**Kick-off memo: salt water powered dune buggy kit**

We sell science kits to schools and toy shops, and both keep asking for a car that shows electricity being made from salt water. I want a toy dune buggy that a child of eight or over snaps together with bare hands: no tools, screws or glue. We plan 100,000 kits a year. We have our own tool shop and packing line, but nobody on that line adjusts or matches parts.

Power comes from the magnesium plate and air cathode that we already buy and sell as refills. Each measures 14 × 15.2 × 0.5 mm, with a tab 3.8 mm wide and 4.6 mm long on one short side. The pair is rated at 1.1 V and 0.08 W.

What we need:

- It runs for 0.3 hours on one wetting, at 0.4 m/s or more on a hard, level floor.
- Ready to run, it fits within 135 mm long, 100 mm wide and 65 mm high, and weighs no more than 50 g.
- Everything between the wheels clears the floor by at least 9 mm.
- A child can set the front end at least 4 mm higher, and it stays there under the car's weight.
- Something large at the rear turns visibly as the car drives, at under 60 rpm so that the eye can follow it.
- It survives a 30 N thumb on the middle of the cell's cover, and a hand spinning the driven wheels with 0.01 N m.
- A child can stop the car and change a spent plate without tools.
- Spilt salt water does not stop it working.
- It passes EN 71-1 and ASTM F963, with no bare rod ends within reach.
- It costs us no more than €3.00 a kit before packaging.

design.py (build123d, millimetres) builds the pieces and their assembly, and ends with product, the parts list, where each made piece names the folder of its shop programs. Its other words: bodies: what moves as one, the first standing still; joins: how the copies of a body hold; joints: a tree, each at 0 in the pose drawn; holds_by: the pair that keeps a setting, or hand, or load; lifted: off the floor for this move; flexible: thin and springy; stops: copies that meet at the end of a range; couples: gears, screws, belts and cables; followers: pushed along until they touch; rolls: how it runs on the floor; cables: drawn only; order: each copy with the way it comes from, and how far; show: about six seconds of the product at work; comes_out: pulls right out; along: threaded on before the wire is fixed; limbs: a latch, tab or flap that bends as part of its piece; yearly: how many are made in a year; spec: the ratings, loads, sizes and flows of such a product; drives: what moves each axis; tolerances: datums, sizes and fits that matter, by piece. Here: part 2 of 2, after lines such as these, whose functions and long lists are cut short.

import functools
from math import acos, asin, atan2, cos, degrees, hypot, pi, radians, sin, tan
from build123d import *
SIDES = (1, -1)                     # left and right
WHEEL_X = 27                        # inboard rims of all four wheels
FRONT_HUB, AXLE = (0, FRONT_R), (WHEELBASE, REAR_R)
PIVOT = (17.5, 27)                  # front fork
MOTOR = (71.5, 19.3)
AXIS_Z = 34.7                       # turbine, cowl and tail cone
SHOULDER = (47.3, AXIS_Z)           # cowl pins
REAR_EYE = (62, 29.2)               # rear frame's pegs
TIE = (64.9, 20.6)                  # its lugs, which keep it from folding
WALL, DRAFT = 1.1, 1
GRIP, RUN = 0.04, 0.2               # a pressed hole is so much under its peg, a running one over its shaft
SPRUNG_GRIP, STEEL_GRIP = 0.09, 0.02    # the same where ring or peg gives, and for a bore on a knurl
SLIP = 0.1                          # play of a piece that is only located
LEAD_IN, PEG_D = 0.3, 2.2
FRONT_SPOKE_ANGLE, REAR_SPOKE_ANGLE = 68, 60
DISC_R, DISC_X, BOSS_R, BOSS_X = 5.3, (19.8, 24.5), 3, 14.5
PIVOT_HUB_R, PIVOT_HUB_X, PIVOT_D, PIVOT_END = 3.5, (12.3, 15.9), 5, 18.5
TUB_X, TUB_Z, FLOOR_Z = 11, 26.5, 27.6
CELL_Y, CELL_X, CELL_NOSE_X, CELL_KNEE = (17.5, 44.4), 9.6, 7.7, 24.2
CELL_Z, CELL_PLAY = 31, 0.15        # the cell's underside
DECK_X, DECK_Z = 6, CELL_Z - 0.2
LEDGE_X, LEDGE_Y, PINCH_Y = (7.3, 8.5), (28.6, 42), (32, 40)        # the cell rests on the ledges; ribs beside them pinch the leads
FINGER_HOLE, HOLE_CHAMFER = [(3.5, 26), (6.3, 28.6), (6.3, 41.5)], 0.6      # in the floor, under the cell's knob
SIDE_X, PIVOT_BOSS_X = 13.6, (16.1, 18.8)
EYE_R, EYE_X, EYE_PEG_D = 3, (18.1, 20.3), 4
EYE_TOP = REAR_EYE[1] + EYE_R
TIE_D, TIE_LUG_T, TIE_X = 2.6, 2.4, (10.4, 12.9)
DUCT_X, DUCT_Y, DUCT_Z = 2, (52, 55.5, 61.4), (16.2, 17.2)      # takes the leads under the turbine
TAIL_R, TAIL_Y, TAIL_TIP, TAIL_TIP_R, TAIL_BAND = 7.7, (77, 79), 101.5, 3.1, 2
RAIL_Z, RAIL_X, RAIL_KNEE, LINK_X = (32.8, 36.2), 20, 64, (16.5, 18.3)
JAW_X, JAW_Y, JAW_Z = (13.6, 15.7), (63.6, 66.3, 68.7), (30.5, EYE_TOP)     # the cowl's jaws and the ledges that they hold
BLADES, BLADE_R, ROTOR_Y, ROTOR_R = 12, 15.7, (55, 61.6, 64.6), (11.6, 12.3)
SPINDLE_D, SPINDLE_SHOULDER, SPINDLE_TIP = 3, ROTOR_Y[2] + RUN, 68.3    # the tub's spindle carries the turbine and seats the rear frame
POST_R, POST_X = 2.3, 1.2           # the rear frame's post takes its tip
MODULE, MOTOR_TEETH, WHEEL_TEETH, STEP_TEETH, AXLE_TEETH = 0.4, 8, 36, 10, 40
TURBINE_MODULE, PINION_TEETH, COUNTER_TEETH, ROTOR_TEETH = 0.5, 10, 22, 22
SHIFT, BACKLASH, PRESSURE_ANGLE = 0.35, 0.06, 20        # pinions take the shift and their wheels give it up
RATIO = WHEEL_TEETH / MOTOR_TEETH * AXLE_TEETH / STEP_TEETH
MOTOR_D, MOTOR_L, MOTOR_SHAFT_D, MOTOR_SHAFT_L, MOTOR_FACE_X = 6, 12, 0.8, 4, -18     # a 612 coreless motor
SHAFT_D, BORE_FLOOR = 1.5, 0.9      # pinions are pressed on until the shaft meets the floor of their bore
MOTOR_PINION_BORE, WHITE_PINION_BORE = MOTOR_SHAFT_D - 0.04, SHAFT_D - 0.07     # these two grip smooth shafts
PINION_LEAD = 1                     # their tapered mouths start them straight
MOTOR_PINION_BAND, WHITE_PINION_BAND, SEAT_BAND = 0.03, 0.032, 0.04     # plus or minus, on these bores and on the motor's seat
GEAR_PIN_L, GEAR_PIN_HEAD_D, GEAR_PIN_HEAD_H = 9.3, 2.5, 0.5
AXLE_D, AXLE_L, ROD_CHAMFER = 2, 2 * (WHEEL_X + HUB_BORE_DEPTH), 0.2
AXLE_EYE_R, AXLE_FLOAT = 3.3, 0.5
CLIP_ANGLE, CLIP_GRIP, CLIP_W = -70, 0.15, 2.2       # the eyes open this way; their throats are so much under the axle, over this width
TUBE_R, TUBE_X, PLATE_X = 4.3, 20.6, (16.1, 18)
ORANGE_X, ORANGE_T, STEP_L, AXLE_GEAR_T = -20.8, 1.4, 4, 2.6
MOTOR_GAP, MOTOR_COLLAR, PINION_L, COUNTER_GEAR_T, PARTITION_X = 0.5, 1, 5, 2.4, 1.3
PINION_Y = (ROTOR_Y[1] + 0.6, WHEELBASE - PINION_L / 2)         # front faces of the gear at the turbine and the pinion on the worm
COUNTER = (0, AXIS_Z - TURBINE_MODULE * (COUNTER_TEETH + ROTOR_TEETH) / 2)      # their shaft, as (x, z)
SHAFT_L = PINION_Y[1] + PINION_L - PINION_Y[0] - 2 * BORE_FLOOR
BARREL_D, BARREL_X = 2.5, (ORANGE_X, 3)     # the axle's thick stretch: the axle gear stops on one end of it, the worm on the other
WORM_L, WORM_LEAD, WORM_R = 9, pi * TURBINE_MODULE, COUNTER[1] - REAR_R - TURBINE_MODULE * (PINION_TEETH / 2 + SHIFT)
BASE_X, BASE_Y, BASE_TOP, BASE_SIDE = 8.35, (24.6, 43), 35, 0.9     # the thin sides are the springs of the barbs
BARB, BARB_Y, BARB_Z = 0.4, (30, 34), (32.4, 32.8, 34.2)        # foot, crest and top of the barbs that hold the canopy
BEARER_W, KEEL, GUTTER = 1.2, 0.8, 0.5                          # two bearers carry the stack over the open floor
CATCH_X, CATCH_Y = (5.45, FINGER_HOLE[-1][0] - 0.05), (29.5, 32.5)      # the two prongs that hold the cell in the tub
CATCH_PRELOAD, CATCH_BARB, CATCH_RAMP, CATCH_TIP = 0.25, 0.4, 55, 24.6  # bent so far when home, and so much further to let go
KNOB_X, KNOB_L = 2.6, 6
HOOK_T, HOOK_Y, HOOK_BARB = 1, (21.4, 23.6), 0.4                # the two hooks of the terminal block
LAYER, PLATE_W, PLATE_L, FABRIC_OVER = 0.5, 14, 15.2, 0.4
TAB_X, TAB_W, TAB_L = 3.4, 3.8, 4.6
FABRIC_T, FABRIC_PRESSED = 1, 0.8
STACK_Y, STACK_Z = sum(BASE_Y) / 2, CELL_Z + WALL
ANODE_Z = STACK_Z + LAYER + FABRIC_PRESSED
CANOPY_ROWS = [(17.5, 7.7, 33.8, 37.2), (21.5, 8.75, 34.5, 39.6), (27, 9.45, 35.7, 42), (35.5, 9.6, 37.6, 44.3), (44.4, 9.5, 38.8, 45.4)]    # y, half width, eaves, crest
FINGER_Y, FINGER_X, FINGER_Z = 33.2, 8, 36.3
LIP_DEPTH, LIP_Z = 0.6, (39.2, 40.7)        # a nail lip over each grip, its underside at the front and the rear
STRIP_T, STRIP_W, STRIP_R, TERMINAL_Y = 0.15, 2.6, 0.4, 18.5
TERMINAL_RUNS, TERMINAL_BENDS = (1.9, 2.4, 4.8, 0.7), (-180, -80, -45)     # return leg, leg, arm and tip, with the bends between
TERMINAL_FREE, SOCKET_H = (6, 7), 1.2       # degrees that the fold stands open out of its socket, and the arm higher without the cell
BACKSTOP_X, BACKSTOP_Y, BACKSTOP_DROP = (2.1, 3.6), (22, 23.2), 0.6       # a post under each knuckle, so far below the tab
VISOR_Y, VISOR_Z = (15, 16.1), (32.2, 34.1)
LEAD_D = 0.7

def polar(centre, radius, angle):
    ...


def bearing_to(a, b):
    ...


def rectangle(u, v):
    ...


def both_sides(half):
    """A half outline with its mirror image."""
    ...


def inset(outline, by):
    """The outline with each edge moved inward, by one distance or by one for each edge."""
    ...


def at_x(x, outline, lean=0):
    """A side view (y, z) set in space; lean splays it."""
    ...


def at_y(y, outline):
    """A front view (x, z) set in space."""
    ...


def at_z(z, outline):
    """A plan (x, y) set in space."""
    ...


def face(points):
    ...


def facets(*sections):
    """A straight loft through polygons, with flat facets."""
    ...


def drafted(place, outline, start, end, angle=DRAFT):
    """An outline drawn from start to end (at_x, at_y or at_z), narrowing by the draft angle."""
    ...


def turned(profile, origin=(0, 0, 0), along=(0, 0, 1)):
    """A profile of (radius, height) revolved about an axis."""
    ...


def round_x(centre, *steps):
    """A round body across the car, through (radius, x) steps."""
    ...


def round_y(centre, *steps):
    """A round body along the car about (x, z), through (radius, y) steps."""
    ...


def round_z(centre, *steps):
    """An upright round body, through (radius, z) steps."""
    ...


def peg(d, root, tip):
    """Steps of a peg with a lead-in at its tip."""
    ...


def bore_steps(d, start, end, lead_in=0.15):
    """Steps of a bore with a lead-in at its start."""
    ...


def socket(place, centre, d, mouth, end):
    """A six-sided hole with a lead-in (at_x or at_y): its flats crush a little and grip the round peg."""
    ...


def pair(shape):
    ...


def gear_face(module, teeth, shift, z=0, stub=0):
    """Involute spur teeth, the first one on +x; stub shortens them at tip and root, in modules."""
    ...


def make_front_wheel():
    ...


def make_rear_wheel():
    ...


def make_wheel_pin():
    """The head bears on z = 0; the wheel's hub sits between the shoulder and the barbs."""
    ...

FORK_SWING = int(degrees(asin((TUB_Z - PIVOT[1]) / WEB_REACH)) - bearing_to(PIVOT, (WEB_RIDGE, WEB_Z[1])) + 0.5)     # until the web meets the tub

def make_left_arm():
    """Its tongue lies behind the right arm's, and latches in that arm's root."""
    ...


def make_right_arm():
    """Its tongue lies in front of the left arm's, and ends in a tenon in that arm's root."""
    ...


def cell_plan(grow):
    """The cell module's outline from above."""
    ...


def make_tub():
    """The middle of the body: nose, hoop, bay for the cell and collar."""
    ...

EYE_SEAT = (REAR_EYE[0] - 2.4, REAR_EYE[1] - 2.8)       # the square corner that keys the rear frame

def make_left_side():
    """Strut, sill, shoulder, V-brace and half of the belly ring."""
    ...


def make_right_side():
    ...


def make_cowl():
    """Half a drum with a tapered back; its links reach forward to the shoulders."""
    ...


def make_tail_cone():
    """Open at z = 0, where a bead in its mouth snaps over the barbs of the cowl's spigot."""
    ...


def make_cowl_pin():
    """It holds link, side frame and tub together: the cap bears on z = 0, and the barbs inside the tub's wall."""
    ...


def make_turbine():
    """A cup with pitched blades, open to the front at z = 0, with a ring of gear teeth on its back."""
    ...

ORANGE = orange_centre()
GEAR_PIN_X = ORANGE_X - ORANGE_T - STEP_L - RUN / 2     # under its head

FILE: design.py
def between_plates():
    """The room between the side plates, narrowest at the motor tube."""
    plan = both_sides([(PLATE_X[0] + 0.3, MOTOR[0] - 40), (PLATE_X[0] - 0.2, MOTOR[0]), (PLATE_X[0] + 0.3, MOTOR[0] + 40)])
    return facets(at_z(-10, plan), at_z(60, plan))


def axle_eye(d, start, end):
    """The room in an open eye, from its inner face at start: a journal for an axle of d, and a mouth whose throat the axle snaps through."""
    way = 1 if end > start else -1

    def mouth(x, throat, spread):
        half = [(0, d / 2 - 0.1), (0.75, throat / 2), (1.1, throat / 2), (AXLE_EYE_R + 1, d / 2 + 0.5)]
        outline = [(u, v + spread) for u, v in half] + [(u, -v - spread) for u, v in reversed(half)]
        return at_x(x, [polar(AXLE, hypot(*p), CLIP_ANGLE + bearing_to((0, 0), p)) for p in outline])

    with BuildPart() as room:
        add(round_x(AXLE, ((d + RUN) / 2 - 0.04, start), ((d + RUN) / 2 - 0.04 + abs(end - start) / 100, end)))
        add(facets(mouth(start, d - CLIP_GRIP, 0), mouth(start + way * CLIP_W, d - CLIP_GRIP, 0.02), mouth(start + way * (CLIP_W + 0.5), d, 0.03), mouth(end, d, 0.12)))
    return room.part


def make_rear_frame():
    """The motor tube between two side plates, into whose open eyes the geared axle snaps."""
    plate = [EYE_SEAT, (EYE_SEAT[0], EYE_TOP), (66.2, EYE_TOP), (70, 28.2), (76.4, 27.6), (79.6, 25), (85.85, 20), (85.85, 18), (84.3, 15.4), (70, 15.6), (67.3, 20.5), (63.3, EYE_SEAT[1])]
    upright = [(64, 25.8), (65.3, 27.6), (65.3, 31.8), (66.3, 31.7), (68.2, 29), (67.6, 26.4), (70.4, 22.8), (68.4, 19), (67.5, 20.7)]
    pocket = [(72.3, 26.8), (74.4, 26.7), (76.2, 24.8), (73.9, 24.8)]
    eye, eye_end = [polar(AXLE, AXLE_EYE_R, 60 * k) for k in range(6)], WHEEL_X + RUN - AXLE_FLOAT
    foot, head = (Vector(PLATE_X[1] + 0.2, y, z) for y, z in ((72.8, 23.2), (69.4, 26.4)))
    with BuildPart() as part:
        with BuildPart(mode=Mode.PRIVATE) as cheek:
            add(facets(at_x(PLATE_X[0] - 0.3, plate), at_x(PLATE_X[1], plate)))
            add(drafted(at_x, pocket, PLATE_X[1], PLATE_X[1] - 0.7, 5), mode=Mode.SUBTRACT)
            add(drafted(at_x, upright, PLATE_X[1], TUBE_X - 0.8, 8))
            add(Solid.make_cylinder(1.4, (head - foot).length, Plane(foot, z_dir=head - foot)))     # a dummy damper
            add(Solid.make_cylinder(0.7, (head - foot).length + 2.6, Plane(foot, z_dir=head - foot)))
            add(round_x(REAR_EYE, *peg(EYE_PEG_D, PLATE_X[1], EYE_X[1] + 0.8)))
            add(round_x(REAR_EYE, (1.05, PLATE_X[1] - 0.5), (1.1, EYE_X[1] + 0.8)), mode=Mode.SUBTRACT)
        add(pair(cheek.part))
        add(round_x(ORANGE, (2.1, 0.3 - PLATE_X[0]), (2, ORANGE_X + RUN)))
        add(between_plates(), mode=Mode.SUBTRACT)
        add(pair(facets(*(at_y(y, [(8.6 - by, 19.6), (PLATE_X[0] + 0.3, 19.6), (PLATE_X[0] + 0.3, 27 + by)]) for y, by in ((67.4, 0), (MOTOR[0], 0.3))))))      # gussets
        # ledges for the cowl's jaws
        add(pair(drafted(at_y, rectangle((JAW_X[0] - 0.2, PLATE_X[0] + 0.2), JAW_Z), JAW_Y[1] - RUN, JAW_Y[0] - 1, 0.6)))
        # lugs for the side frames' pegs
        lug, rows = TIE_X[0] - SLIP, ((TIE[0] - 2.5, 0.02, 1.1), (TIE[0] - 1.2, 0, 2.4), (MOTOR[0], -0.09, 2.6))
        add(pair(facets(*(at_y(y, rectangle((lug - TIE_LUG_T + by, lug - by), (TIE[1] - half, TIE[1] + half))) for y, by, half in rows))))
        add(pair(round_x(TIE, *bore_steps(TIE_D + RUN, lug + 0.05, lug - TIE_LUG_T - 0.1))), mode=Mode.SUBTRACT)
        add(round_x(MOTOR, (TUBE_R - 0.1, -TUBE_X), (TUBE_R, -PLATE_X[1]), (TUBE_R, PLATE_X[1]), (TUBE_R - 0.1, TUBE_X)))
        add(drafted(at_x, eye, PLATE_X[1], eye_end, 2))
        add(drafted(at_x, eye, -PLATE_X[1], ORANGE_X + RUN, 2))
        add(round_y(COUNTER, (1.95, PINION_Y[0] + PINION_L + RUN), (2.05, MOTOR[0]), (1.95, PINION_Y[1] - RUN)))
        # the post that sits on the tip of the tub's spindle, against its shoulder
        add(facets(*(at_y(y, rectangle((-x, x), (COUNTER[1] + 1, AXIS_Z))) for y, x in ((PINION_Y[0] + PINION_L + RUN, POST_X - 0.3), (MOTOR[0], POST_X)))))
        add(round_y((0, AXIS_Z), (POST_R - 0.1, SPINDLE_SHOULDER), (POST_R, MOTOR[0])))
        add(socket(at_y, (0, AXIS_Z), PEG_D, SPINDLE_SHOULDER, SPINDLE_TIP + RUN), mode=Mode.SUBTRACT)
        add(round_y((0, AXIS_Z), (1.15, SPINDLE_TIP + RUN + WALL), (1.2, MOTOR[0])), mode=Mode.SUBTRACT)
        # bores: the empty left half of the tube, the motor's seat with room for its leads behind it
        add(round_x(MOTOR, (3.05, PARTITION_X), (3.2, TUBE_X)), mode=Mode.SUBTRACT)
        seat, stop = (MOTOR_D - SPRUNG_GRIP) / 2, MOTOR_FACE_X + MOTOR_L
        add(round_x(MOTOR, (seat + 0.2, -TUBE_X), (seat + 0.08, stop - 5.3), (seat, stop - 5), (seat, stop), (2.5, stop), (2.4, -PARTITION_X)), mode=Mode.SUBTRACT)
        slit = [(-TUBE_X - 1, MOTOR[1] - 2.8), (-PARTITION_X - 0.2, MOTOR[1] - 2.6), (-PARTITION_X - 0.2, MOTOR[1] - 1.55), (-TUBE_X - 1, MOTOR[1] - 1.35)]
        add(facets(at_y(65, slit), at_y(MOTOR[0], slit)), mode=Mode.SUBTRACT)       # the leads are laid in through it
        journal = (SHAFT_D + RUN) / 2
        add(round_y(COUNTER, (journal + 0.06, PINION_Y[0]), (journal - 0.04, MOTOR[0]), (journal + 0.04, PINION_Y[1])), mode=Mode.SUBTRACT)
        add(axle_eye(AXLE_D, PLATE_X[0] - 0.1, eye_end + 0.1), mode=Mode.SUBTRACT)
        add(axle_eye(BARREL_D, 0.1 - PLATE_X[0], ORANGE_X), mode=Mode.SUBTRACT)
        add(round_x(ORANGE, *bore_steps(SHAFT_D - STEEL_GRIP, ORANGE_X + RUN, GEAR_PIN_X + GEAR_PIN_L)), mode=Mode.SUBTRACT)      # its floor sets the gear's end play
    return part.part


def make_motor_pinion():
    """The teeth begin under the collar, at z = 0."""
    floor = MOTOR_GAP + MOTOR_COLLAR - MOTOR_SHAFT_L
    with BuildPart() as part:
        extrude(gear_face(MODULE, MOTOR_TEETH, SHIFT), BORE_FLOOR - floor, dir=(0, 0, -1))
        add(round_z((0, 0), (2.15, 0), (2.1, MOTOR_COLLAR)))
        add(round_z((0, 0), *bore_steps(MOTOR_PINION_BORE, MOTOR_COLLAR, floor, PINION_LEAD)), mode=Mode.SUBTRACT)
    return part.part


def make_orange_gear():
    """The large wheel's inboard face is z = 0; the small one points outboard."""
    with BuildPart() as part:
        extrude(gear_face(MODULE, WHEEL_TEETH, -SHIFT), ORANGE_T, dir=(0, 0, -1))
        extrude(gear_face(MODULE, STEP_TEETH, SHIFT, -ORANGE_T), STEP_L, dir=(0, 0, -1))
        add(round_z((0, 0), *bore_steps(SHAFT_D + RUN / 2, 0, -ORANGE_T - STEP_L)), mode=Mode.SUBTRACT)
    return part.part


AXLE_GEAR_HUB = ORANGE_T + 0.5      # it reaches past the orange wheel to the frame


def make_axle_gear():
    """Its inboard face is z = 0; its hub points inboard."""
    with BuildPart() as part:
        extrude(gear_face(MODULE, AXLE_TEETH, -SHIFT), AXLE_GEAR_T, dir=(0, 0, -1))
        add(turned([(2.2, -1.2), (6, -1.2), (6.1, -AXLE_GEAR_T), (2.1, -AXLE_GEAR_T)]), mode=Mode.SUBTRACT)
        add(round_z((0, 0), (2.05, 0), (2, AXLE_GEAR_HUB)))
        add(round_z((0, 0), *bore_steps(AXLE_D - STEEL_GRIP, AXLE_GEAR_HUB, -AXLE_GEAR_T)), mode=Mode.SUBTRACT)
    return part.part


def make_worm():
    """One right-hand start; at z = 0 the thread's groove faces +x. The step in its bore stops on the axle's barrel."""
    tip, root, end = WORM_R + TURBINE_MODULE, WORM_R - 1.1 * TURBINE_MODULE, WORM_L / 2
    turns = int(end / WORM_LEAD) + 1

    def half(r):
        return WORM_LEAD / 4 + BACKLASH / 2 + (r - WORM_R) * tan(radians(PRESSURE_ANGLE))

    section = face([Vector(r, 0, side * half(r)) for r, side in ((root, -1), (tip + 0.2, -1), (tip + 0.2, 1), (root, 1))])
    groove = Solid.sweep(section, Wire(Edge.make_helix(WORM_LEAD, WORM_LEAD, WORM_R)), is_frenet=True)
    with BuildPart() as part:
        add(round_z((0, 0), (root - 0.05, -end), (tip, 1.1 - end), (tip, end - 1.1), (root - 0.05, end)).rotate(Axis.Z, 90))
        for k in range(-turns, turns):
            add(groove.translate((0, 0, k * WORM_LEAD)), mode=Mode.SUBTRACT)
        add(round_z((0, 0), *bore_steps(BARREL_D - STEEL_GRIP, -end, BARREL_X[1]), (AXLE_D / 2 + 0.08, BARREL_X[1]), (AXLE_D / 2 + 0.08, end)), mode=Mode.SUBTRACT)
    return part.part


def make_white_pinion():
    with BuildPart() as part:
        extrude(gear_face(TURBINE_MODULE, PINION_TEETH, SHIFT), PINION_L, dir=(0, 0, 1))
        add(round_z((0, 0), *bore_steps(WHITE_PINION_BORE, 0, PINION_L - BORE_FLOOR, PINION_LEAD)), mode=Mode.SUBTRACT)
    return part.part


def make_counter_gear():
    """It drives the turbine; its hub ends at z = 0."""
    teeth = PINION_L - COUNTER_GEAR_T
    with BuildPart() as part:
        extrude(gear_face(TURBINE_MODULE, COUNTER_TEETH, 0, teeth), COUNTER_GEAR_T, dir=(0, 0, 1))
        add(turned([(1.9, teeth), (3.7, teeth), (3.65, PINION_L - WALL), (1.95, PINION_L - WALL)]), mode=Mode.SUBTRACT)
        add(round_z((0, 0), (1.85, 0), (1.9, teeth)))
        add(round_z((0, 0), *bore_steps(SHAFT_D - STEEL_GRIP, 0, PINION_L - BORE_FLOOR)), mode=Mode.SUBTRACT)
    return part.part


AXLE_STEPS = [(AXLE_D / 2 - ROD_CHAMFER, -AXLE_L / 2), (AXLE_D / 2, ROD_CHAMFER - AXLE_L / 2), (AXLE_D / 2, BARREL_X[0]), (BARREL_D / 2, BARREL_X[0]),
              (BARREL_D / 2, BARREL_X[1]), (AXLE_D / 2, BARREL_X[1]), (AXLE_D / 2, AXLE_L / 2 - ROD_CHAMFER), (AXLE_D / 2 - ROD_CHAMFER, AXLE_L / 2)]


def make_axle():
    """Knurled under the wheels, the gear and the worm; the wheels are pressed on until its ends meet the floors of their hubs."""
    with BuildPart() as part:
        add(round_z((0, 0), *AXLE_STEPS))
    return part.part


def make_plain_shaft():
    """Knurled under the counter gear; the end that goes through the bearing and takes the white pinion is smooth."""
    with BuildPart() as part:
        Cylinder(SHAFT_D / 2, SHAFT_L, align=(Align.CENTER, Align.CENTER, Align.MIN))
        chamfer(part.edges().filter_by(GeomType.CIRCLE), ROD_CHAMFER)
    return part.part


GEAR_PIN = [(GEAR_PIN_HEAD_D / 2 - 0.2, -GEAR_PIN_HEAD_H), (GEAR_PIN_HEAD_D / 2, 0.2 - GEAR_PIN_HEAD_H), (GEAR_PIN_HEAD_D / 2, 0),
            (SHAFT_D / 2, 0), (SHAFT_D / 2, GEAR_PIN_L - ROD_CHAMFER), (SHAFT_D / 2 - ROD_CHAMFER, GEAR_PIN_L)]


def make_gear_pin():
    """The orange gear turns under its head, at z = 0; its tip is knurled."""
    with BuildPart() as part:
        add(round_z((0, 0), *GEAR_PIN))
    return part.part


def make_motor_can():
    """Its front face is z = 0."""
    with BuildPart() as part:
        add(round_z((0, 0), (MOTOR_D / 2 - 0.3, 0), (MOTOR_D / 2, 0.3), (MOTOR_D / 2, MOTOR_L - 0.2), (MOTOR_D / 2 - 0.2, MOTOR_L)))
        add(round_z((0, 0), (MOTOR_SHAFT_D / 2 + 0.02, 0), (MOTOR_SHAFT_D / 2 + 0.02, MOTOR_L - 2)), mode=Mode.SUBTRACT)
    return part.part


def make_motor_shaft():
    with BuildPart() as part:
        add(round_z((0, 0), *peg(MOTOR_SHAFT_D, MOTOR_L - 2.05, -MOTOR_SHAFT_L)))
    return part.part


# ======== Cell module and terminals ========

def dome(sink):
    """The canopy's crown, or the room under it: a loft through arcs."""
    sections = []
    rows = [(y + way, w + 0.3 - sink, eaves - 0.4 - sink * 0.6, crest - sink + way * slope) for (y, w, eaves, crest), way, slope in zip(CANOPY_ROWS, (-0.5, 0, 0, 0, 0.5), (0.7, 0, 0, 0, 0))]
    for y, w, eaves, crest in rows:
        left, right, low = Vector(-w, y, eaves), Vector(w, y, eaves), Vector(0, 0, CELL_Z - 2 - eaves)
        corners = [right, right + low + (1, 0, 0), left + low - (1, 0, 0), left]
        sections.append(Wire([Edge.make_three_point_arc(left, (0, y, crest), right), *(Edge.make_line(a, b) for a, b in zip(corners, corners[1:]))]))
    return Solid.make_loft(sections)


VAULT = both_sides([(CELL_NOSE_X, CELL_Y[0]), (BASE_X + 0.3, CELL_KNEE), (BASE_X + 0.3, FINGER_Y - 1.4), (FINGER_X - LIP_DEPTH, FINGER_Y), (FINGER_X - LIP_DEPTH, CELL_Y[1])])
GRIP_OUTLINE = [(FINGER_Y + 0.7, FINGER_Z), (CELL_Y[1] + 0.2, FINGER_Z), (CELL_Y[1] + 0.2, LIP_Z[1]), (FINGER_Y + 0.1, LIP_Z[0])]


def canopy_room():
    """The hollow of the canopy: the seat for the base, and a narrower vault above it."""
    with BuildPart() as room:
        add(drafted(at_z, inset(VAULT, WALL), CELL_Z - 1, 47, 0.6))
        add(dome(1.25), mode=Mode.INTERSECT)
        seat = both_sides([(BASE_X + 0.11, BASE_Y[0] - 0.3), (BASE_X + 0.11, BASE_Y[1] + 0.2)])
        add(drafted(at_z, seat, CELL_Z - 1, BASE_TOP, 0.6))
    return room.part


CANOPY_WINDOW = (BARB_Y[0] - 0.2, BARB_Y[1] + 0.2), (BARB_Z[0] + 0.1, BARB_Z[2])


def canopy_notch():
    return drafted(at_z, rectangle((-5.6, 5.6), (CELL_Y[0] - 1, CELL_Y[0] + 2)), CELL_Z - 0.1, ANODE_Z - 0.1, 3)


def make_canopy():
    with BuildPart() as part:
        add(dome(0))
        add(drafted(at_z, cell_plan(0), CELL_Z, 47, 0.6), mode=Mode.INTERSECT)
        # finger grips; their upper edges overhang as lips for the nails
        above = [GRIP_OUTLINE[3], GRIP_OUTLINE[2], (CELL_Y[1] + 0.2, 47), (FINGER_Y - 1.5, 47)]
        add(pair(facets(at_x(FINGER_X, above), at_x(CELL_X + 1, above))), mode=Mode.SUBTRACT)
        add(pair(facets(at_x(FINGER_X - LIP_DEPTH, GRIP_OUTLINE), at_x(CELL_X + 1, GRIP_OUTLINE))), mode=Mode.SUBTRACT)
        add(canopy_room(), mode=Mode.SUBTRACT)
        # ribs that press the stack and back up the tabs
        tab_end = STACK_Y - PLATE_L / 2 - TAB_L
        with BuildPart(mode=Mode.PRIVATE) as ribs:
            add(pair(drafted(at_z, rectangle((TAB_X - 0.75, TAB_X + 0.75), (tab_end, 41)), 47, ANODE_Z + LAYER, 0.6)))
            add(dome(0.6), mode=Mode.INTERSECT)
            add(drafted(at_z, rectangle((TAB_X - 0.6, TAB_X + 0.6), (tab_end + 0.15, BASE_Y[0] - 0.3)), ANODE_Z + LAYER + 0.1, STACK_Z + LAYER, 0.6))
        add(ribs.part)
        # windows for the base's barbs and a notch over the terminals; hydrogen leaves by them
        window = rectangle(*CANOPY_WINDOW)
        add(pair(facets(at_x(BASE_X - 0.5, window), at_x(CELL_X + 1, window))), mode=Mode.SUBTRACT)
        add(canopy_notch(), mode=Mode.SUBTRACT)
    return part.part


CATCH_MIDDLE, CATCH_SLOPE = sum(CATCH_Y) / 2, tan(radians(CATCH_RAMP))
CATCH_CREST = (FINGER_HOLE[-1][0] + CATCH_PRELOAD + CATCH_BARB, TUB_Z - CATCH_BARB / CATCH_SLOPE)
KNOB = rectangle((-KNOB_X, KNOB_X), (CATCH_MIDDLE - KNOB_L / 2, CATCH_MIDDLE + KNOB_L / 2))
KNOB_NECK = (KNOB_X + 0.15, CELL_Z - KEEL - 0.8)       # where its stem widens to the bearers, as (x, z)

def make_cell_base():
    """An open frame for the stack. A fingertip under its knob pushes the cell out of the car; the same knob pulls it out of the canopy."""
    outline = rectangle((-BASE_X, BASE_X), BASE_Y)
    inner, outer = CATCH_X
    keel, lean = CELL_Z - KEEL, tan(radians(0.6))
    with BuildPart() as part:
        add(facets(at_z(CELL_Z, inset(outline, 0.02)), at_z(BARB_Z[1], outline), at_z(BASE_TOP, inset(outline, 0.03))))
        add(drafted(at_z, inset(outline, [WALL - 0.06, BASE_SIDE - 0.04] * 2), BASE_TOP, CELL_Z, 0.7), mode=Mode.SUBTRACT)
        barb = [(BASE_X - 0.05, BARB_Z[0] - 0.05), (BASE_X + BARB, BARB_Z[1]), (BASE_X + BARB - 0.01, BARB_Z[1] + 0.3), (BASE_X - 0.05, BARB_Z[2])]
        add(pair(facets(at_y(BARB_Y[0], barb), at_y(BARB_Y[1], barb))))
        for x, z in ((TAB_X, STACK_Z), (-TAB_X, ANODE_Z - RUN)):      # notches for the tabs
            add(drafted(at_z, rectangle((x - TAB_W / 2 - 0.15, x + TAB_W / 2 + 0.15), (BASE_Y[0] - 1, BASE_Y[0] + 2)), BASE_TOP + 0.1, z), mode=Mode.SUBTRACT)
        # bearers; a gutter behind the front wall lets spare brine drip out before it reaches the tabs
        front, rear, low = BASE_Y[0] + 0.3, BASE_Y[1] - 0.3, STACK_Z - GUTTER
        bearer = [(front, CELL_Z), (front + 1, keel), (rear - 1, keel), (rear, CELL_Z), (rear, STACK_Z), (front + 2.6, STACK_Z), (front + 2.2, low), (front, low)]
        add(pair(facets(at_x(TAB_X - BEARER_W / 2, bearer), at_x(TAB_X + BEARER_W / 2, bearer))))
        # the catch: two pointed prongs, drawn as moulded; their ramps pull the cell down on its ledges
        ramp = CATCH_CREST[1] + (CATCH_CREST[0] - outer) / CATCH_SLOPE
        prong = [(TAB_X, low), (outer - 0.07, low), (outer, ramp), CATCH_CREST, (inner + 0.5, CATCH_TIP), (inner + 0.1, CATCH_TIP), (inner, keel), (TAB_X, keel)]
        add(pair(facets(*([Vector(x, y + way * (low - z) * lean, z) for x, z in prong] for y, way in zip(CATCH_Y, SIDES)))))
        # knob
        stem = ((low, TAB_X, 0.55), (keel, TAB_X, 0.57), (KNOB_NECK[1], KNOB_NECK[0], 0.58), (CATCH_TIP + WALL, KNOB_X, 0.62))
        add(facets(*(at_z(z, rectangle((-x, x), (CATCH_MIDDLE - t, CATCH_MIDDLE + t))) for z, x, t in stem)))
        add(facets(at_z(CATCH_TIP + WALL, KNOB), at_z(CATCH_TIP + LEAD_IN, inset(KNOB, 0.02)), at_z(CATCH_TIP, inset(KNOB, LEAD_IN))))
    return part.part


def electrode_outline(side):
    """A near-square plate with a tab on one side; (x, y, corner radius)."""
    w, l, a, b = PLATE_W / 2, PLATE_L / 2, TAB_X - TAB_W / 2, TAB_X + TAB_W / 2
    corners = [(-w, l, 1), (-w, -l, 1), (a, -l, 0.3), (a, -l - TAB_L, 0.6), (b, -l - TAB_L, 0.6), (b, -l, 0.3), (w, -l, 1), (w, l, 1)]
    return [(side * x, y, r) for x, y, r in corners]


def electrode(side):
    corners = electrode_outline(side)
    with BuildPart() as part:
        with BuildSketch() as plan:
            Polygon(*[(x, y) for x, y, _ in corners[::side]], align=None)
            for x, y, r in corners:
                fillet(plan.vertices().sort_by_distance((x, y, 0))[0], r)
        extrude(amount=LAYER)
    return part.part


def make_air_cathode():
    return electrode(1)


def make_magnesium_plate():
    return electrode(-1)


FABRIC = (PLATE_W + 2 * FABRIC_OVER, PLATE_L + 2 * FABRIC_OVER, 0.6)


def make_fabric():
    """Non-woven felt, drawn at its free thickness: the canopy presses the magnesium plate into it."""
    with BuildPart() as part:
        with BuildSketch():
            RectangleRounded(*FABRIC)
        extrude(amount=FABRIC_T)
    return part.part


@functools.cache
def make_terminal():
    """A contact spring on a folded leg; the middle of the fold is the origin."""
    radius = STRIP_R + STRIP_T / 2
    with BuildPart() as part:
        with BuildSketch(Plane.YZ):
            with BuildLine():
                run = Line((radius, TERMINAL_RUNS[0]), (radius, 0))
                for length, angle in zip(TERMINAL_RUNS[1:], TERMINAL_BENDS):
                    bend = JernArc(run @ 1, run % 1, radius, angle)
                    run = Line(bend @ 1, bend @ 1 + (bend % 1) * length)
            trace(line_width=STRIP_T)
        extrude(amount=STRIP_W / 2, both=True)
    return part.part


def tab_z(side):
    """The underside of the cathode's tab on the left, or of the anode's on the right."""
    return STACK_Z if side > 0 else ANODE_Z


def terminal_z(side):
    """Height of a terminal's fold, so that its knuckle meets its tab."""
    rise = radians(-TERMINAL_BENDS[1])
    radius = STRIP_R + STRIP_T / 2
    knuckle = TERMINAL_RUNS[1] + TERMINAL_RUNS[2] * cos(rise) + radius + STRIP_T / 2
    return tab_z(side) - knuckle


def make_terminal_block():
    """Holds both terminals; its visor shows under the hoop."""
    low, fold = TUB_Z, STRIP_R + STRIP_T
    with BuildPart() as part:
        add(drafted(at_z, both_sides([(5.8, 16.5), (5.8, 19.1), (9.45, 19.1), (9.45, CELL_KNEE - 0.4)]), low, FLOOR_Z + 0.1))
        add(facets(*(at_z(z, rectangle((-x, x), y)) for z, x, y in ((low, 5.8, (VISOR_Y[1] + 0.3, 17.5)), (VISOR_Z[0], 5.7, (VISOR_Y[1], 17.2))))))
        add(facets(*(at_z(z, rectangle((-x, x), (y, 17.2))) for z, x, y in ((VISOR_Z[0], 5.7, VISOR_Y[0]), (VISOR_Z[1] - 0.5, 4.7, VISOR_Y[0] + 0.1), (VISOR_Z[1], 4.3, VISOR_Y[0] + 0.6)))))
        for side in SIDES:      # sockets with a lead-in and a drain, and posts that keep a finger from bending the terminals for good
            x, z = side * TAB_X, terminal_z(side)
            add(drafted(at_z, rectangle((x - 2.3, x + 2.3), (16.8, TERMINAL_Y + 1.7)), low + 1, z + SOCKET_H))
            slot = inset(rectangle((x - STRIP_W / 2, x + STRIP_W / 2), (TERMINAL_Y - fold, TERMINAL_Y + fold)), GRIP / 2)
            add(facets(at_z(z - fold, slot), at_z(z + SOCKET_H - LEAD_IN, slot), at_z(z + SOCKET_H, inset(slot, -RUN))), mode=Mode.SUBTRACT)
            add(drafted(at_z, inset(slot, [0, 0.6] * 2), z - fold, low), mode=Mode.SUBTRACT)
            add(drafted(at_z, rectangle([side * edge for edge in BACKSTOP_X], BACKSTOP_Y), FLOOR_Z, tab_z(side) - BACKSTOP_DROP, 0.7))
        # hooks over the tub's decks take the terminals' thrust; a window lies under each barb
        side = DECK_X - 0.03
        hook = [(side - HOOK_T - 0.08, FLOOR_Z), (side - 0.03, FLOOR_Z), (side, DECK_Z), (DECK_X + HOOK_BARB, DECK_Z), (DECK_X + HOOK_BARB, DECK_Z + 0.2), (side, DECK_Z + 1), (side - HOOK_T, DECK_Z + 1)]
        add(pair(facets(*([Vector(x, y + way * (z - FLOOR_Z) * tan(radians(0.6)), z) for x, z in hook] for y, way in zip(HOOK_Y, SIDES)))))
        add(pair(drafted(at_z, rectangle((side - 0.05, side + 1.3), (HOOK_Y[0] - 0.1, CELL_KNEE)), low, FLOOR_Z + 0.1)), mode=Mode.SUBTRACT)
    return part.part


# ======== Placing ========

def across(x, centre, angle=0, side=1):
    """A piece's z axis points to that side of the car; its x axis stands at angle from the rear toward the top."""
    return Location(Plane((x, *centre), x_dir=(0, *polar((0, 0), 1, angle)), z_dir=(side, 0, 0)))


def lengthwise(y, centre, angle=0, way=1):
    """A piece's z axis points to the rear, or the front; its x axis stands at angle from the left toward the top."""
    return Location(Plane((centre[0], y, centre[1]), x_dir=(cos(radians(angle)), 0, sin(radians(angle))), z_dir=(0, way, 0)))


def in_mesh(angle, centre, teeth, mate, mate_teeth):
    """The angle at which the mate's gap faces a tooth of a gear that stands at angle."""
    line = bearing_to(centre, mate)
    return line + 180 + 180 / mate_teeth + (line - angle) * teeth / mate_teeth


ORANGE_ANGLE = in_mesh(0, AXLE, AXLE_TEETH, ORANGE, STEP_TEETH)
MOTOR_ANGLE = in_mesh(ORANGE_ANGLE, ORANGE, WHEEL_TEETH, MOTOR, MOTOR_TEETH)
TURBINE_ANGLE = 12
COUNTER_ANGLE = in_mesh(TURBINE_ANGLE, (0, AXIS_Z), ROTOR_TEETH, COUNTER, COUNTER_TEETH)

if __name__ == "__main__":
    front_wheel, rear_wheel, wheel_pin, cowl_pin = make_front_wheel(), make_rear_wheel(), make_wheel_pin(), make_cowl_pin()
    terminal = make_terminal()
    assembly = Compound(children=[
        Location() * make_tub(),  # Tub-1
        Location() * make_left_side(),  # Left side frame-1
        Location() * make_right_side(),  # Right side frame-1
        Location() * make_rear_frame(),  # Rear frame-1
        Location() * make_cowl(),  # Cowl-1
        lengthwise(TAIL_Y[1], (0, AXIS_Z)) * make_tail_cone(),  # Tail cone-1
        *[across(s * LINK_X[1], SHOULDER, 15, -s) * cowl_pin for s in SIDES],  # Cowl pin
        lengthwise(ROTOR_Y[0], (0, AXIS_Z), TURBINE_ANGLE) * make_turbine(),  # Turbine-1
        Location() * make_left_arm(),  # Left arm-1
        Location() * make_right_arm(),  # Right arm-1
        *[across(s * WHEEL_X, FRONT_HUB, FRONT_SPOKE_ANGLE, s) * front_wheel for s in SIDES],  # Front wheel
        *[across(s * (BOSS_X - RUN), FRONT_HUB, 60, s) * wheel_pin for s in SIDES],  # Wheel pin
        *[across(s * WHEEL_X, AXLE, REAR_SPOKE_ANGLE, s) * rear_wheel for s in SIDES],  # Rear wheel
        across(0, AXLE) * make_axle(),  # Axle-1
        across(ORANGE_X - AXLE_GEAR_HUB, AXLE) * make_axle_gear(),  # Axle gear-1
        across(0, AXLE, 90) * make_worm(),  # Worm-1
        across(ORANGE_X, ORANGE, ORANGE_ANGLE) * make_orange_gear(),  # Orange gear-1
        across(GEAR_PIN_X, ORANGE) * make_gear_pin(),  # Gear pin-1
        lengthwise(PINION_Y[0] + BORE_FLOOR, COUNTER) * make_plain_shaft(),  # Plain shaft-1
        lengthwise(PINION_Y[0] + PINION_L, COUNTER, COUNTER_ANGLE, -1) * make_counter_gear(),  # Counter gear-1
        lengthwise(PINION_Y[1], COUNTER, -90) * make_white_pinion(),  # White pinion-1
        across(MOTOR_FACE_X, MOTOR) * make_motor_can(),  # Motor can-1
        across(MOTOR_FACE_X, MOTOR) * make_motor_shaft(),  # Motor shaft-1
        across(MOTOR_FACE_X - MOTOR_GAP - MOTOR_COLLAR, MOTOR, MOTOR_ANGLE) * make_motor_pinion(),  # Motor pinion-1
        Location() * make_terminal_block(),  # Terminal block-1
        *[Location((s * TAB_X, TERMINAL_Y, terminal_z(s))) * terminal for s in SIDES],  # Terminal
        Location() * make_cell_base(),  # Cell base-1
        Location((0, STACK_Y, STACK_Z)) * make_air_cathode(),  # Air cathode-1
        Location((0, STACK_Y, STACK_Z + LAYER)) * make_fabric(),  # Fabric-1
        Location((0, STACK_Y, ANODE_Z)) * make_magnesium_plate(),  # Magnesium plate-1
        Location() * make_canopy(),  # Canopy-1
    ])


def made(material, finish, *names):
    return {name: {"folder": name.lower().replace(" ", "_"), "material": material, "finish": finish} for name in names}


WHITE, BLUE = "#eeeeec plastic", "#1747a6 plastic"
MOTOR_NAME = "coreless brushed DC motor 612, 1.5 V, starts under 0.6 V, with two leads"
ACROSS, UP, REAR = [1, 0, 0], [0, 0, 1], [0, 1, 0]
LEFT, RIGHT, DOWN, FRONT = [1, 0, 0], [-1, 0, 0], [0, 0, -1], [0, -1, 0]
CATCHES = [("left prong", 1), ("right prong", -1)]


def lead(side, finish):
    """From a terminal's return leg along the slot on its own side of the tub, through the duct under the turbine and the slit in the tube to the motor's back."""
    second = side < 0
    slot_x, slot_z, duct_x, duct_z = side * (CELL_X - LEAD_D / 2), FLOOR_Z + 0.5, -0.8 - 0.75 * second, sum(DUCT_Z) / 2
    start = ([side * TAB_X, TERMINAL_Y + STRIP_R + STRIP_T, terminal_z(side) + SOCKET_H + 0.45], REAR)
    bay = [([side * 4.15, 22.8, 29.4 + 0.5 * second], [0, 1, -0.35]), ([side * 6.6, 26.6, slot_z + 0.2], [side, 0.55, -0.1])]
    slot = [([slot_x, y, slot_z], REAR) for y in (LEDGE_Y[0] + 1.6, LEDGE_Y[1] + 1.5)]
    drop = [([duct_x + side * 4.4, 49.2, 24.4], [-side * 0.9, 0.5, -0.95]), ([duct_x + side * 0.1, 52.8, 18.7], [-side * 0.15, 1, -1])]
    duct = [([duct_x, y, duct_z], REAR) for y in (DUCT_Y[1] + 1, DUCT_Y[2], ROTOR_Y[2])]
    tube = [([-2.1 - 0.9 * second, 68.2, MOTOR[1] - 2.1], REAR), ([MOTOR_FACE_X + MOTOR_L, MOTOR[0] + 0.9 - 1.2 * second, MOTOR[1] - 1.7], RIGHT)]
    return {"d": LEAD_D, "finish": finish, "through": [["chassis", p, d] for p, d in (start, *bay, *slot, *drop, *duct, *tube)]}


product = {
    "name": "Salt water dune buggy toy car kit",
    "yearly": 100000,
    "pieces": {
        **made("ABS", WHITE, "Tub", "Left side frame", "Right side frame", "Rear frame", "Cowl", "Left arm", "Right arm"),
        **made("PP", WHITE, "Tail cone", "Cell base"),
        **made("ABS", BLUE, "Front wheel", "Rear wheel", "Turbine", "Canopy"),
        **made("PP", BLUE, "Terminal block"),
        **made("acetal (POM)", "#e8c517 plastic", "Motor pinion"),
        **made("acetal (POM)", "#f5902a plastic", "Orange gear"),
        **made("acetal (POM)", WHITE, "Axle gear", "Worm", "White pinion", "Counter gear", "Wheel pin", "Cowl pin"),
        **made("stainless steel 316", "stainless steel", "Axle", "Plain shaft", "Gear pin"),
        "Terminal": {"folder": "terminal", "material": "phosphor bronze", "finish": "nickel", "flexible": True},
        "Magnesium plate": {"bought": "anode refill plate for a salt water fuel cell, magnesium AZ31B, 0.5 thick, bare", "finish": "aluminium", "grams": 0.2},
        "Fabric": {"folder": "fabric", "material": "felt", "finish": "white felt"},
        "Air cathode": {"bought": "air cathode, catalysed carbon and PTFE on nickel mesh, 0.5 thick", "finish": "black plastic", "grams": 0.2},
        "Motor can": {"bought": MOTOR_NAME, "finish": "nickel", "grams": 1.3},
        "Motor shaft": {"bought": MOTOR_NAME, "finish": "stainless steel", "grams": 0.06},
    },
    "bodies": {
        "chassis": ["Tub-1"],
        "fork": ["Left arm-1", "Right arm-1"],
        "left wheel": ["Front wheel-1", "Wheel pin-1"],      # a front wheel may also slip round on its pin
        "right wheel": ["Front wheel-2", "Wheel pin-2"],
        "axle": ["Axle-1", "Rear wheel-1", "Rear wheel-2", "Axle gear-1", "Worm-1"],
        "orange gear": ["Orange gear-1"],
        "armature": ["Motor shaft-1", "Motor pinion-1"],
        "countershaft": ["Plain shaft-1", "Counter gear-1", "White pinion-1"],
        "turbine": ["Turbine-1"],
        "cell": ["Cell base-1", "Air cathode-1", "Fabric-1", "Magnesium plate-1", "Canopy-1"],
    },
    # Pegs only locate the frame; the barbs of the two cowl pins hold it together, and are pinched open from under the collar.
    "joins": [[a, b, "press"] for a, b in (
        ("Left side frame-1", "Tub-1"), ("Right side frame-1", "Tub-1"), ("Rear frame-1", "Tub-1"),
        ("Cowl pin-1", "Cowl-1"), ("Cowl pin-2", "Cowl-1"), ("Cowl pin-1", "Left side frame-1"), ("Cowl pin-2", "Right side frame-1"),
        ("Terminal-1", "Terminal block-1"), ("Terminal-2", "Terminal block-1"),
        ("Motor can-1", "Rear frame-1"), ("Gear pin-1", "Rear frame-1"), ("Motor pinion-1", "Motor shaft-1"),
        ("Counter gear-1", "Plain shaft-1"), ("White pinion-1", "Plain shaft-1"),
        ("Axle gear-1", "Axle-1"), ("Worm-1", "Axle-1"), ("Rear wheel-1", "Axle-1"), ("Rear wheel-2", "Axle-1"))] + [[a, b, "snap"] for a, b in (
        ("Left arm-1", "Right arm-1"), ("Cowl pin-1", "Tub-1"), ("Cowl pin-2", "Tub-1"), ("Tail cone-1", "Cowl-1"), ("Terminal block-1", "Tub-1"),
        ("Wheel pin-1", "Front wheel-1"), ("Wheel pin-2", "Front wheel-2"), ("Canopy-1", "Cell base-1"))],
    "joints": [
        {"name": "rear axle", "type": "hinge", "on": "chassis", "moves": "axle", "at": [0, *AXLE], "axis": ACROSS},
        {"name": "orange gear", "type": "hinge", "on": "chassis", "moves": "orange gear", "at": [ORANGE_X, *ORANGE], "axis": ACROSS},
        {"name": "motor", "type": "hinge", "on": "chassis", "moves": "armature", "at": [MOTOR_FACE_X, *MOTOR], "axis": ACROSS},
        {"name": "countershaft", "type": "hinge", "on": "chassis", "moves": "countershaft", "at": [0, MOTOR[0], COUNTER[1]], "axis": REAR},
        {"name": "turbine", "type": "hinge", "on": "chassis", "moves": "turbine", "at": [0, ROTOR_Y[1], AXIS_Z], "axis": REAR},
        {"name": "fork", "type": "hinge", "on": "chassis", "moves": "fork", "at": [0, *PIVOT], "axis": ACROSS, "range": [0, FORK_SWING], "holds_by": ["Left arm-1", "Left side frame-1"], "lifted": True},
        {"name": "left wheel", "type": "hinge", "on": "fork", "moves": "left wheel", "at": [WHEEL_X, *FRONT_HUB], "axis": ACROSS},
        {"name": "right wheel", "type": "hinge", "on": "fork", "moves": "right wheel", "at": [-WHEEL_X, *FRONT_HUB], "axis": ACROSS},
        {"name": "cell", "type": "slide", "on": "chassis", "moves": "cell", "at": [0, STACK_Y, CELL_Z], "axis": UP, "range": [0, 16], "comes_out": True, "holds_by": ["left prong", "Tub-1"]},
    ],
    "stops": [{"joint": "fork", "at": 0, "between": ["Left arm-1", "Tub-1"]}, {"joint": "fork", "at": FORK_SWING, "between": ["Left arm-1", "Tub-1"]},
              {"joint": "cell", "at": 0, "between": ["Cell base-1", "Tub-1"]}],
    "limbs": [{"name": name, "of": "Cell base-1", "box": [[min(s * 4.6, s * 7.2), CATCH_Y[0] - 0.1, CATCH_TIP - 0.1], [max(s * 4.6, s * 7.2), CATCH_Y[1] + 0.1, CELL_Z - KEEL - 0.05]],
               "at": [s * sum(CATCH_X) / 2, CATCH_MIDDLE, CELL_Z - KEEL], "axis": [0, s, 0], "range": [0, 11]} for name, s in CATCHES],
    "followers": [{"joint": name, "between": [name, "Tub-1"], "toward": -1} for name, _ in CATCHES],
    "couples": [
        {"follows": "orange gear", "drive": "rear axle", "ratio": -AXLE_TEETH / STEP_TEETH, "between": ["Orange gear-1", "Axle gear-1"]},
        {"follows": "motor", "drive": "orange gear", "ratio": -WHEEL_TEETH / MOTOR_TEETH, "between": ["Motor pinion-1", "Orange gear-1"]},
        {"follows": "countershaft", "drive": "rear axle", "ratio": 1 / PINION_TEETH, "between": ["White pinion-1", "Worm-1"]},
        {"follows": "turbine", "drive": "countershaft", "ratio": -COUNTER_TEETH / ROTOR_TEETH, "between": ["Turbine-1", "Counter gear-1"]},
    ],
    # The motor gives 0.05 mN m at 5,400 rpm and 0.12 mN m stalled on this cell; the two spur stages pass 80% of it.
    # On a level floor the car takes about 0.3 mN m at the axle and 25 mA, of which the idling turbine takes a thirtieth.
    "drives": [{"joint": "rear axle", "by": ["Motor can-1", "Motor shaft-1"], "rated": 0.00005 * RATIO * 0.8, "peak": 0.00012 * RATIO * 0.8, "speed": 5400 * 6 / RATIO}],
    "rolls": {"along": FRONT, "wheels": [["left wheel", "Front wheel-1"], ["right wheel", "Front wheel-2"], ["rear axle", "Rear wheel-1", "Rear wheel-2"]], "driven_by": "rear axle"},
    # Supply: one magnesium-air cell, 1.1 V at 30 to 100 mA. There is no board, switch, sensor or fuse: drawing the cell out stops the car.
    # Plus: air cathode, left terminal, red lead, motor. Minus: magnesium plate, right terminal, black lead, motor.
    "cables": [lead(1, "red rubber"), lead(-1, "black rubber")],
    "order": [
        {"put": ["Tub-1"]},
        {"put": ["Terminal block-1"], "from": DOWN, "travel": 14},
        {"group": "motor", "steps": [{"put": ["Motor can-1", "Motor shaft-1"]}, {"put": ["Motor pinion-1"], "from": RIGHT, "travel": 6}]},
        {"group": "countershaft", "steps": [{"put": ["Plain shaft-1"]}, {"put": ["Counter gear-1"], "from": FRONT, "travel": 6}]},
        {"group": "axle", "steps": [{"put": ["Axle-1"]}, {"put": ["Worm-1"], "from": LEFT, "travel": 38}, {"put": ["Axle gear-1"], "from": RIGHT, "travel": 13}]},
        {"group": "drive", "steps": [
            # The packing line presses the countershaft and its gears together in the rear frame; the child goes on from the motor
            {"put": ["Rear frame-1"]},
            {"put": ["@countershaft"], "from": FRONT, "travel": 22},
            {"put": ["White pinion-1"], "from": REAR, "travel": 12},
            {"put": ["@motor"], "from": RIGHT, "travel": 18},
            {"put": ["Orange gear-1"], "from": RIGHT, "travel": 8},
            {"put": ["Gear pin-1"], "from": RIGHT, "travel": 12}]},
        {"put": ["Left arm-1"], "from": LEFT, "travel": 30},
        {"put": ["Right arm-1"], "from": RIGHT, "travel": 28},
        {"put": ["Turbine-1"], "from": REAR, "travel": 15},
        {"put": ["@drive"], "from": REAR, "travel": 20},
        # The terminals come soldered to the motor's leads, and are passed up under the collar first
        {"put": ["Terminal-1", "Terminal-2"], "from": UP, "travel": 14},
        {"put": ["Right side frame-1"], "from": RIGHT, "travel": 30},       # the leads are pressed into the tub's slots and this frame's duct
        {"put": ["Left side frame-1"], "from": LEFT, "travel": 30},
        {"group": "cowl", "steps": [{"put": ["Cowl-1"]}, {"put": ["Tail cone-1"], "from": REAR, "travel": 6}]},
        {"put": ["@cowl"], "from": REAR, "travel": 45},
        {"put": ["Cowl pin-1"], "from": LEFT, "travel": 12},
        {"put": ["Cowl pin-2"], "from": RIGHT, "travel": 12},
        {"put": ["@axle"], "from": [0, *polar((0, 0), 1, CLIP_ANGLE)], "travel": 14},
        {"put": ["Wheel pin-1"], "from": RIGHT, "travel": 21},
        {"put": ["Wheel pin-2"], "from": LEFT, "travel": 21},
        {"put": ["Front wheel-1", "Rear wheel-1"], "from": LEFT, "travel": 10},
        {"put": ["Front wheel-2", "Rear wheel-2"], "from": RIGHT, "travel": 10},
        {"group": "cell", "steps": [{"put": ["Cell base-1"]}, *[{"put": [name], "from": UP, "travel": 8} for name in ("Air cathode-1", "Fabric-1", "Magnesium plate-1", "Canopy-1")]]},
        {"put": ["@cell"], "from": UP, "travel": 20},
    ],
    "show": [{"move": {"cell": 14}, "seconds": 0.7}, {"move": {"cell": 0}, "seconds": 0.7}, {"move": {"rear axle": 2160}, "seconds": 3.4, "steady": True},
             {"move": {"fork": FORK_SWING}, "seconds": 0.6}, {"move": {"fork": 0}, "seconds": 0.6}],
    # The moulds are tuned at the fork's pegs, on whose size its friction depends, and at the three bores that grip smooth steel.
    "tolerances": {
        **{name: {"features": [{"at": [s * (PIVOT_BOSS_X[0] + 1), PIVOT[0], PIVOT[1] + (PIVOT_D + SPRUNG_GRIP) / 2], "size": [-0.04, 0.04]}]} for name, s in (("Left arm", 1), ("Right arm", -1))},
        "Motor pinion": {"features": [{"at": [MOTOR_PINION_BORE / 2, 0, -PINION_LEAD], "size": [-MOTOR_PINION_BAND, MOTOR_PINION_BAND]}]},
        "White pinion": {"features": [{"at": [WHITE_PINION_BORE / 2, 0, PINION_L / 2], "size": [-WHITE_PINION_BAND, WHITE_PINION_BAND]}]},
        "Rear frame": {"features": [{"at": [MOTOR_FACE_X + MOTOR_L - 2, MOTOR[0], MOTOR[1] + (MOTOR_D - SPRUNG_GRIP) / 2], "size": [-SEAT_BAND, SEAT_BAND]}]},
    },
    "spec": {"size": [88, 118, 55], "grams": 39, "volts": 1.1, "watts": 0.08, "run_hours": 0.3, "use": "toy",
             "loads": [{"joint": "rear axle", "newton_metres": 0.01},       # a hand spins the wheels, and the motor turns with them
                       {"on": "Canopy-1", "newtons": 30, "way": DOWN}]},    # a thumb pushes the cell home
}
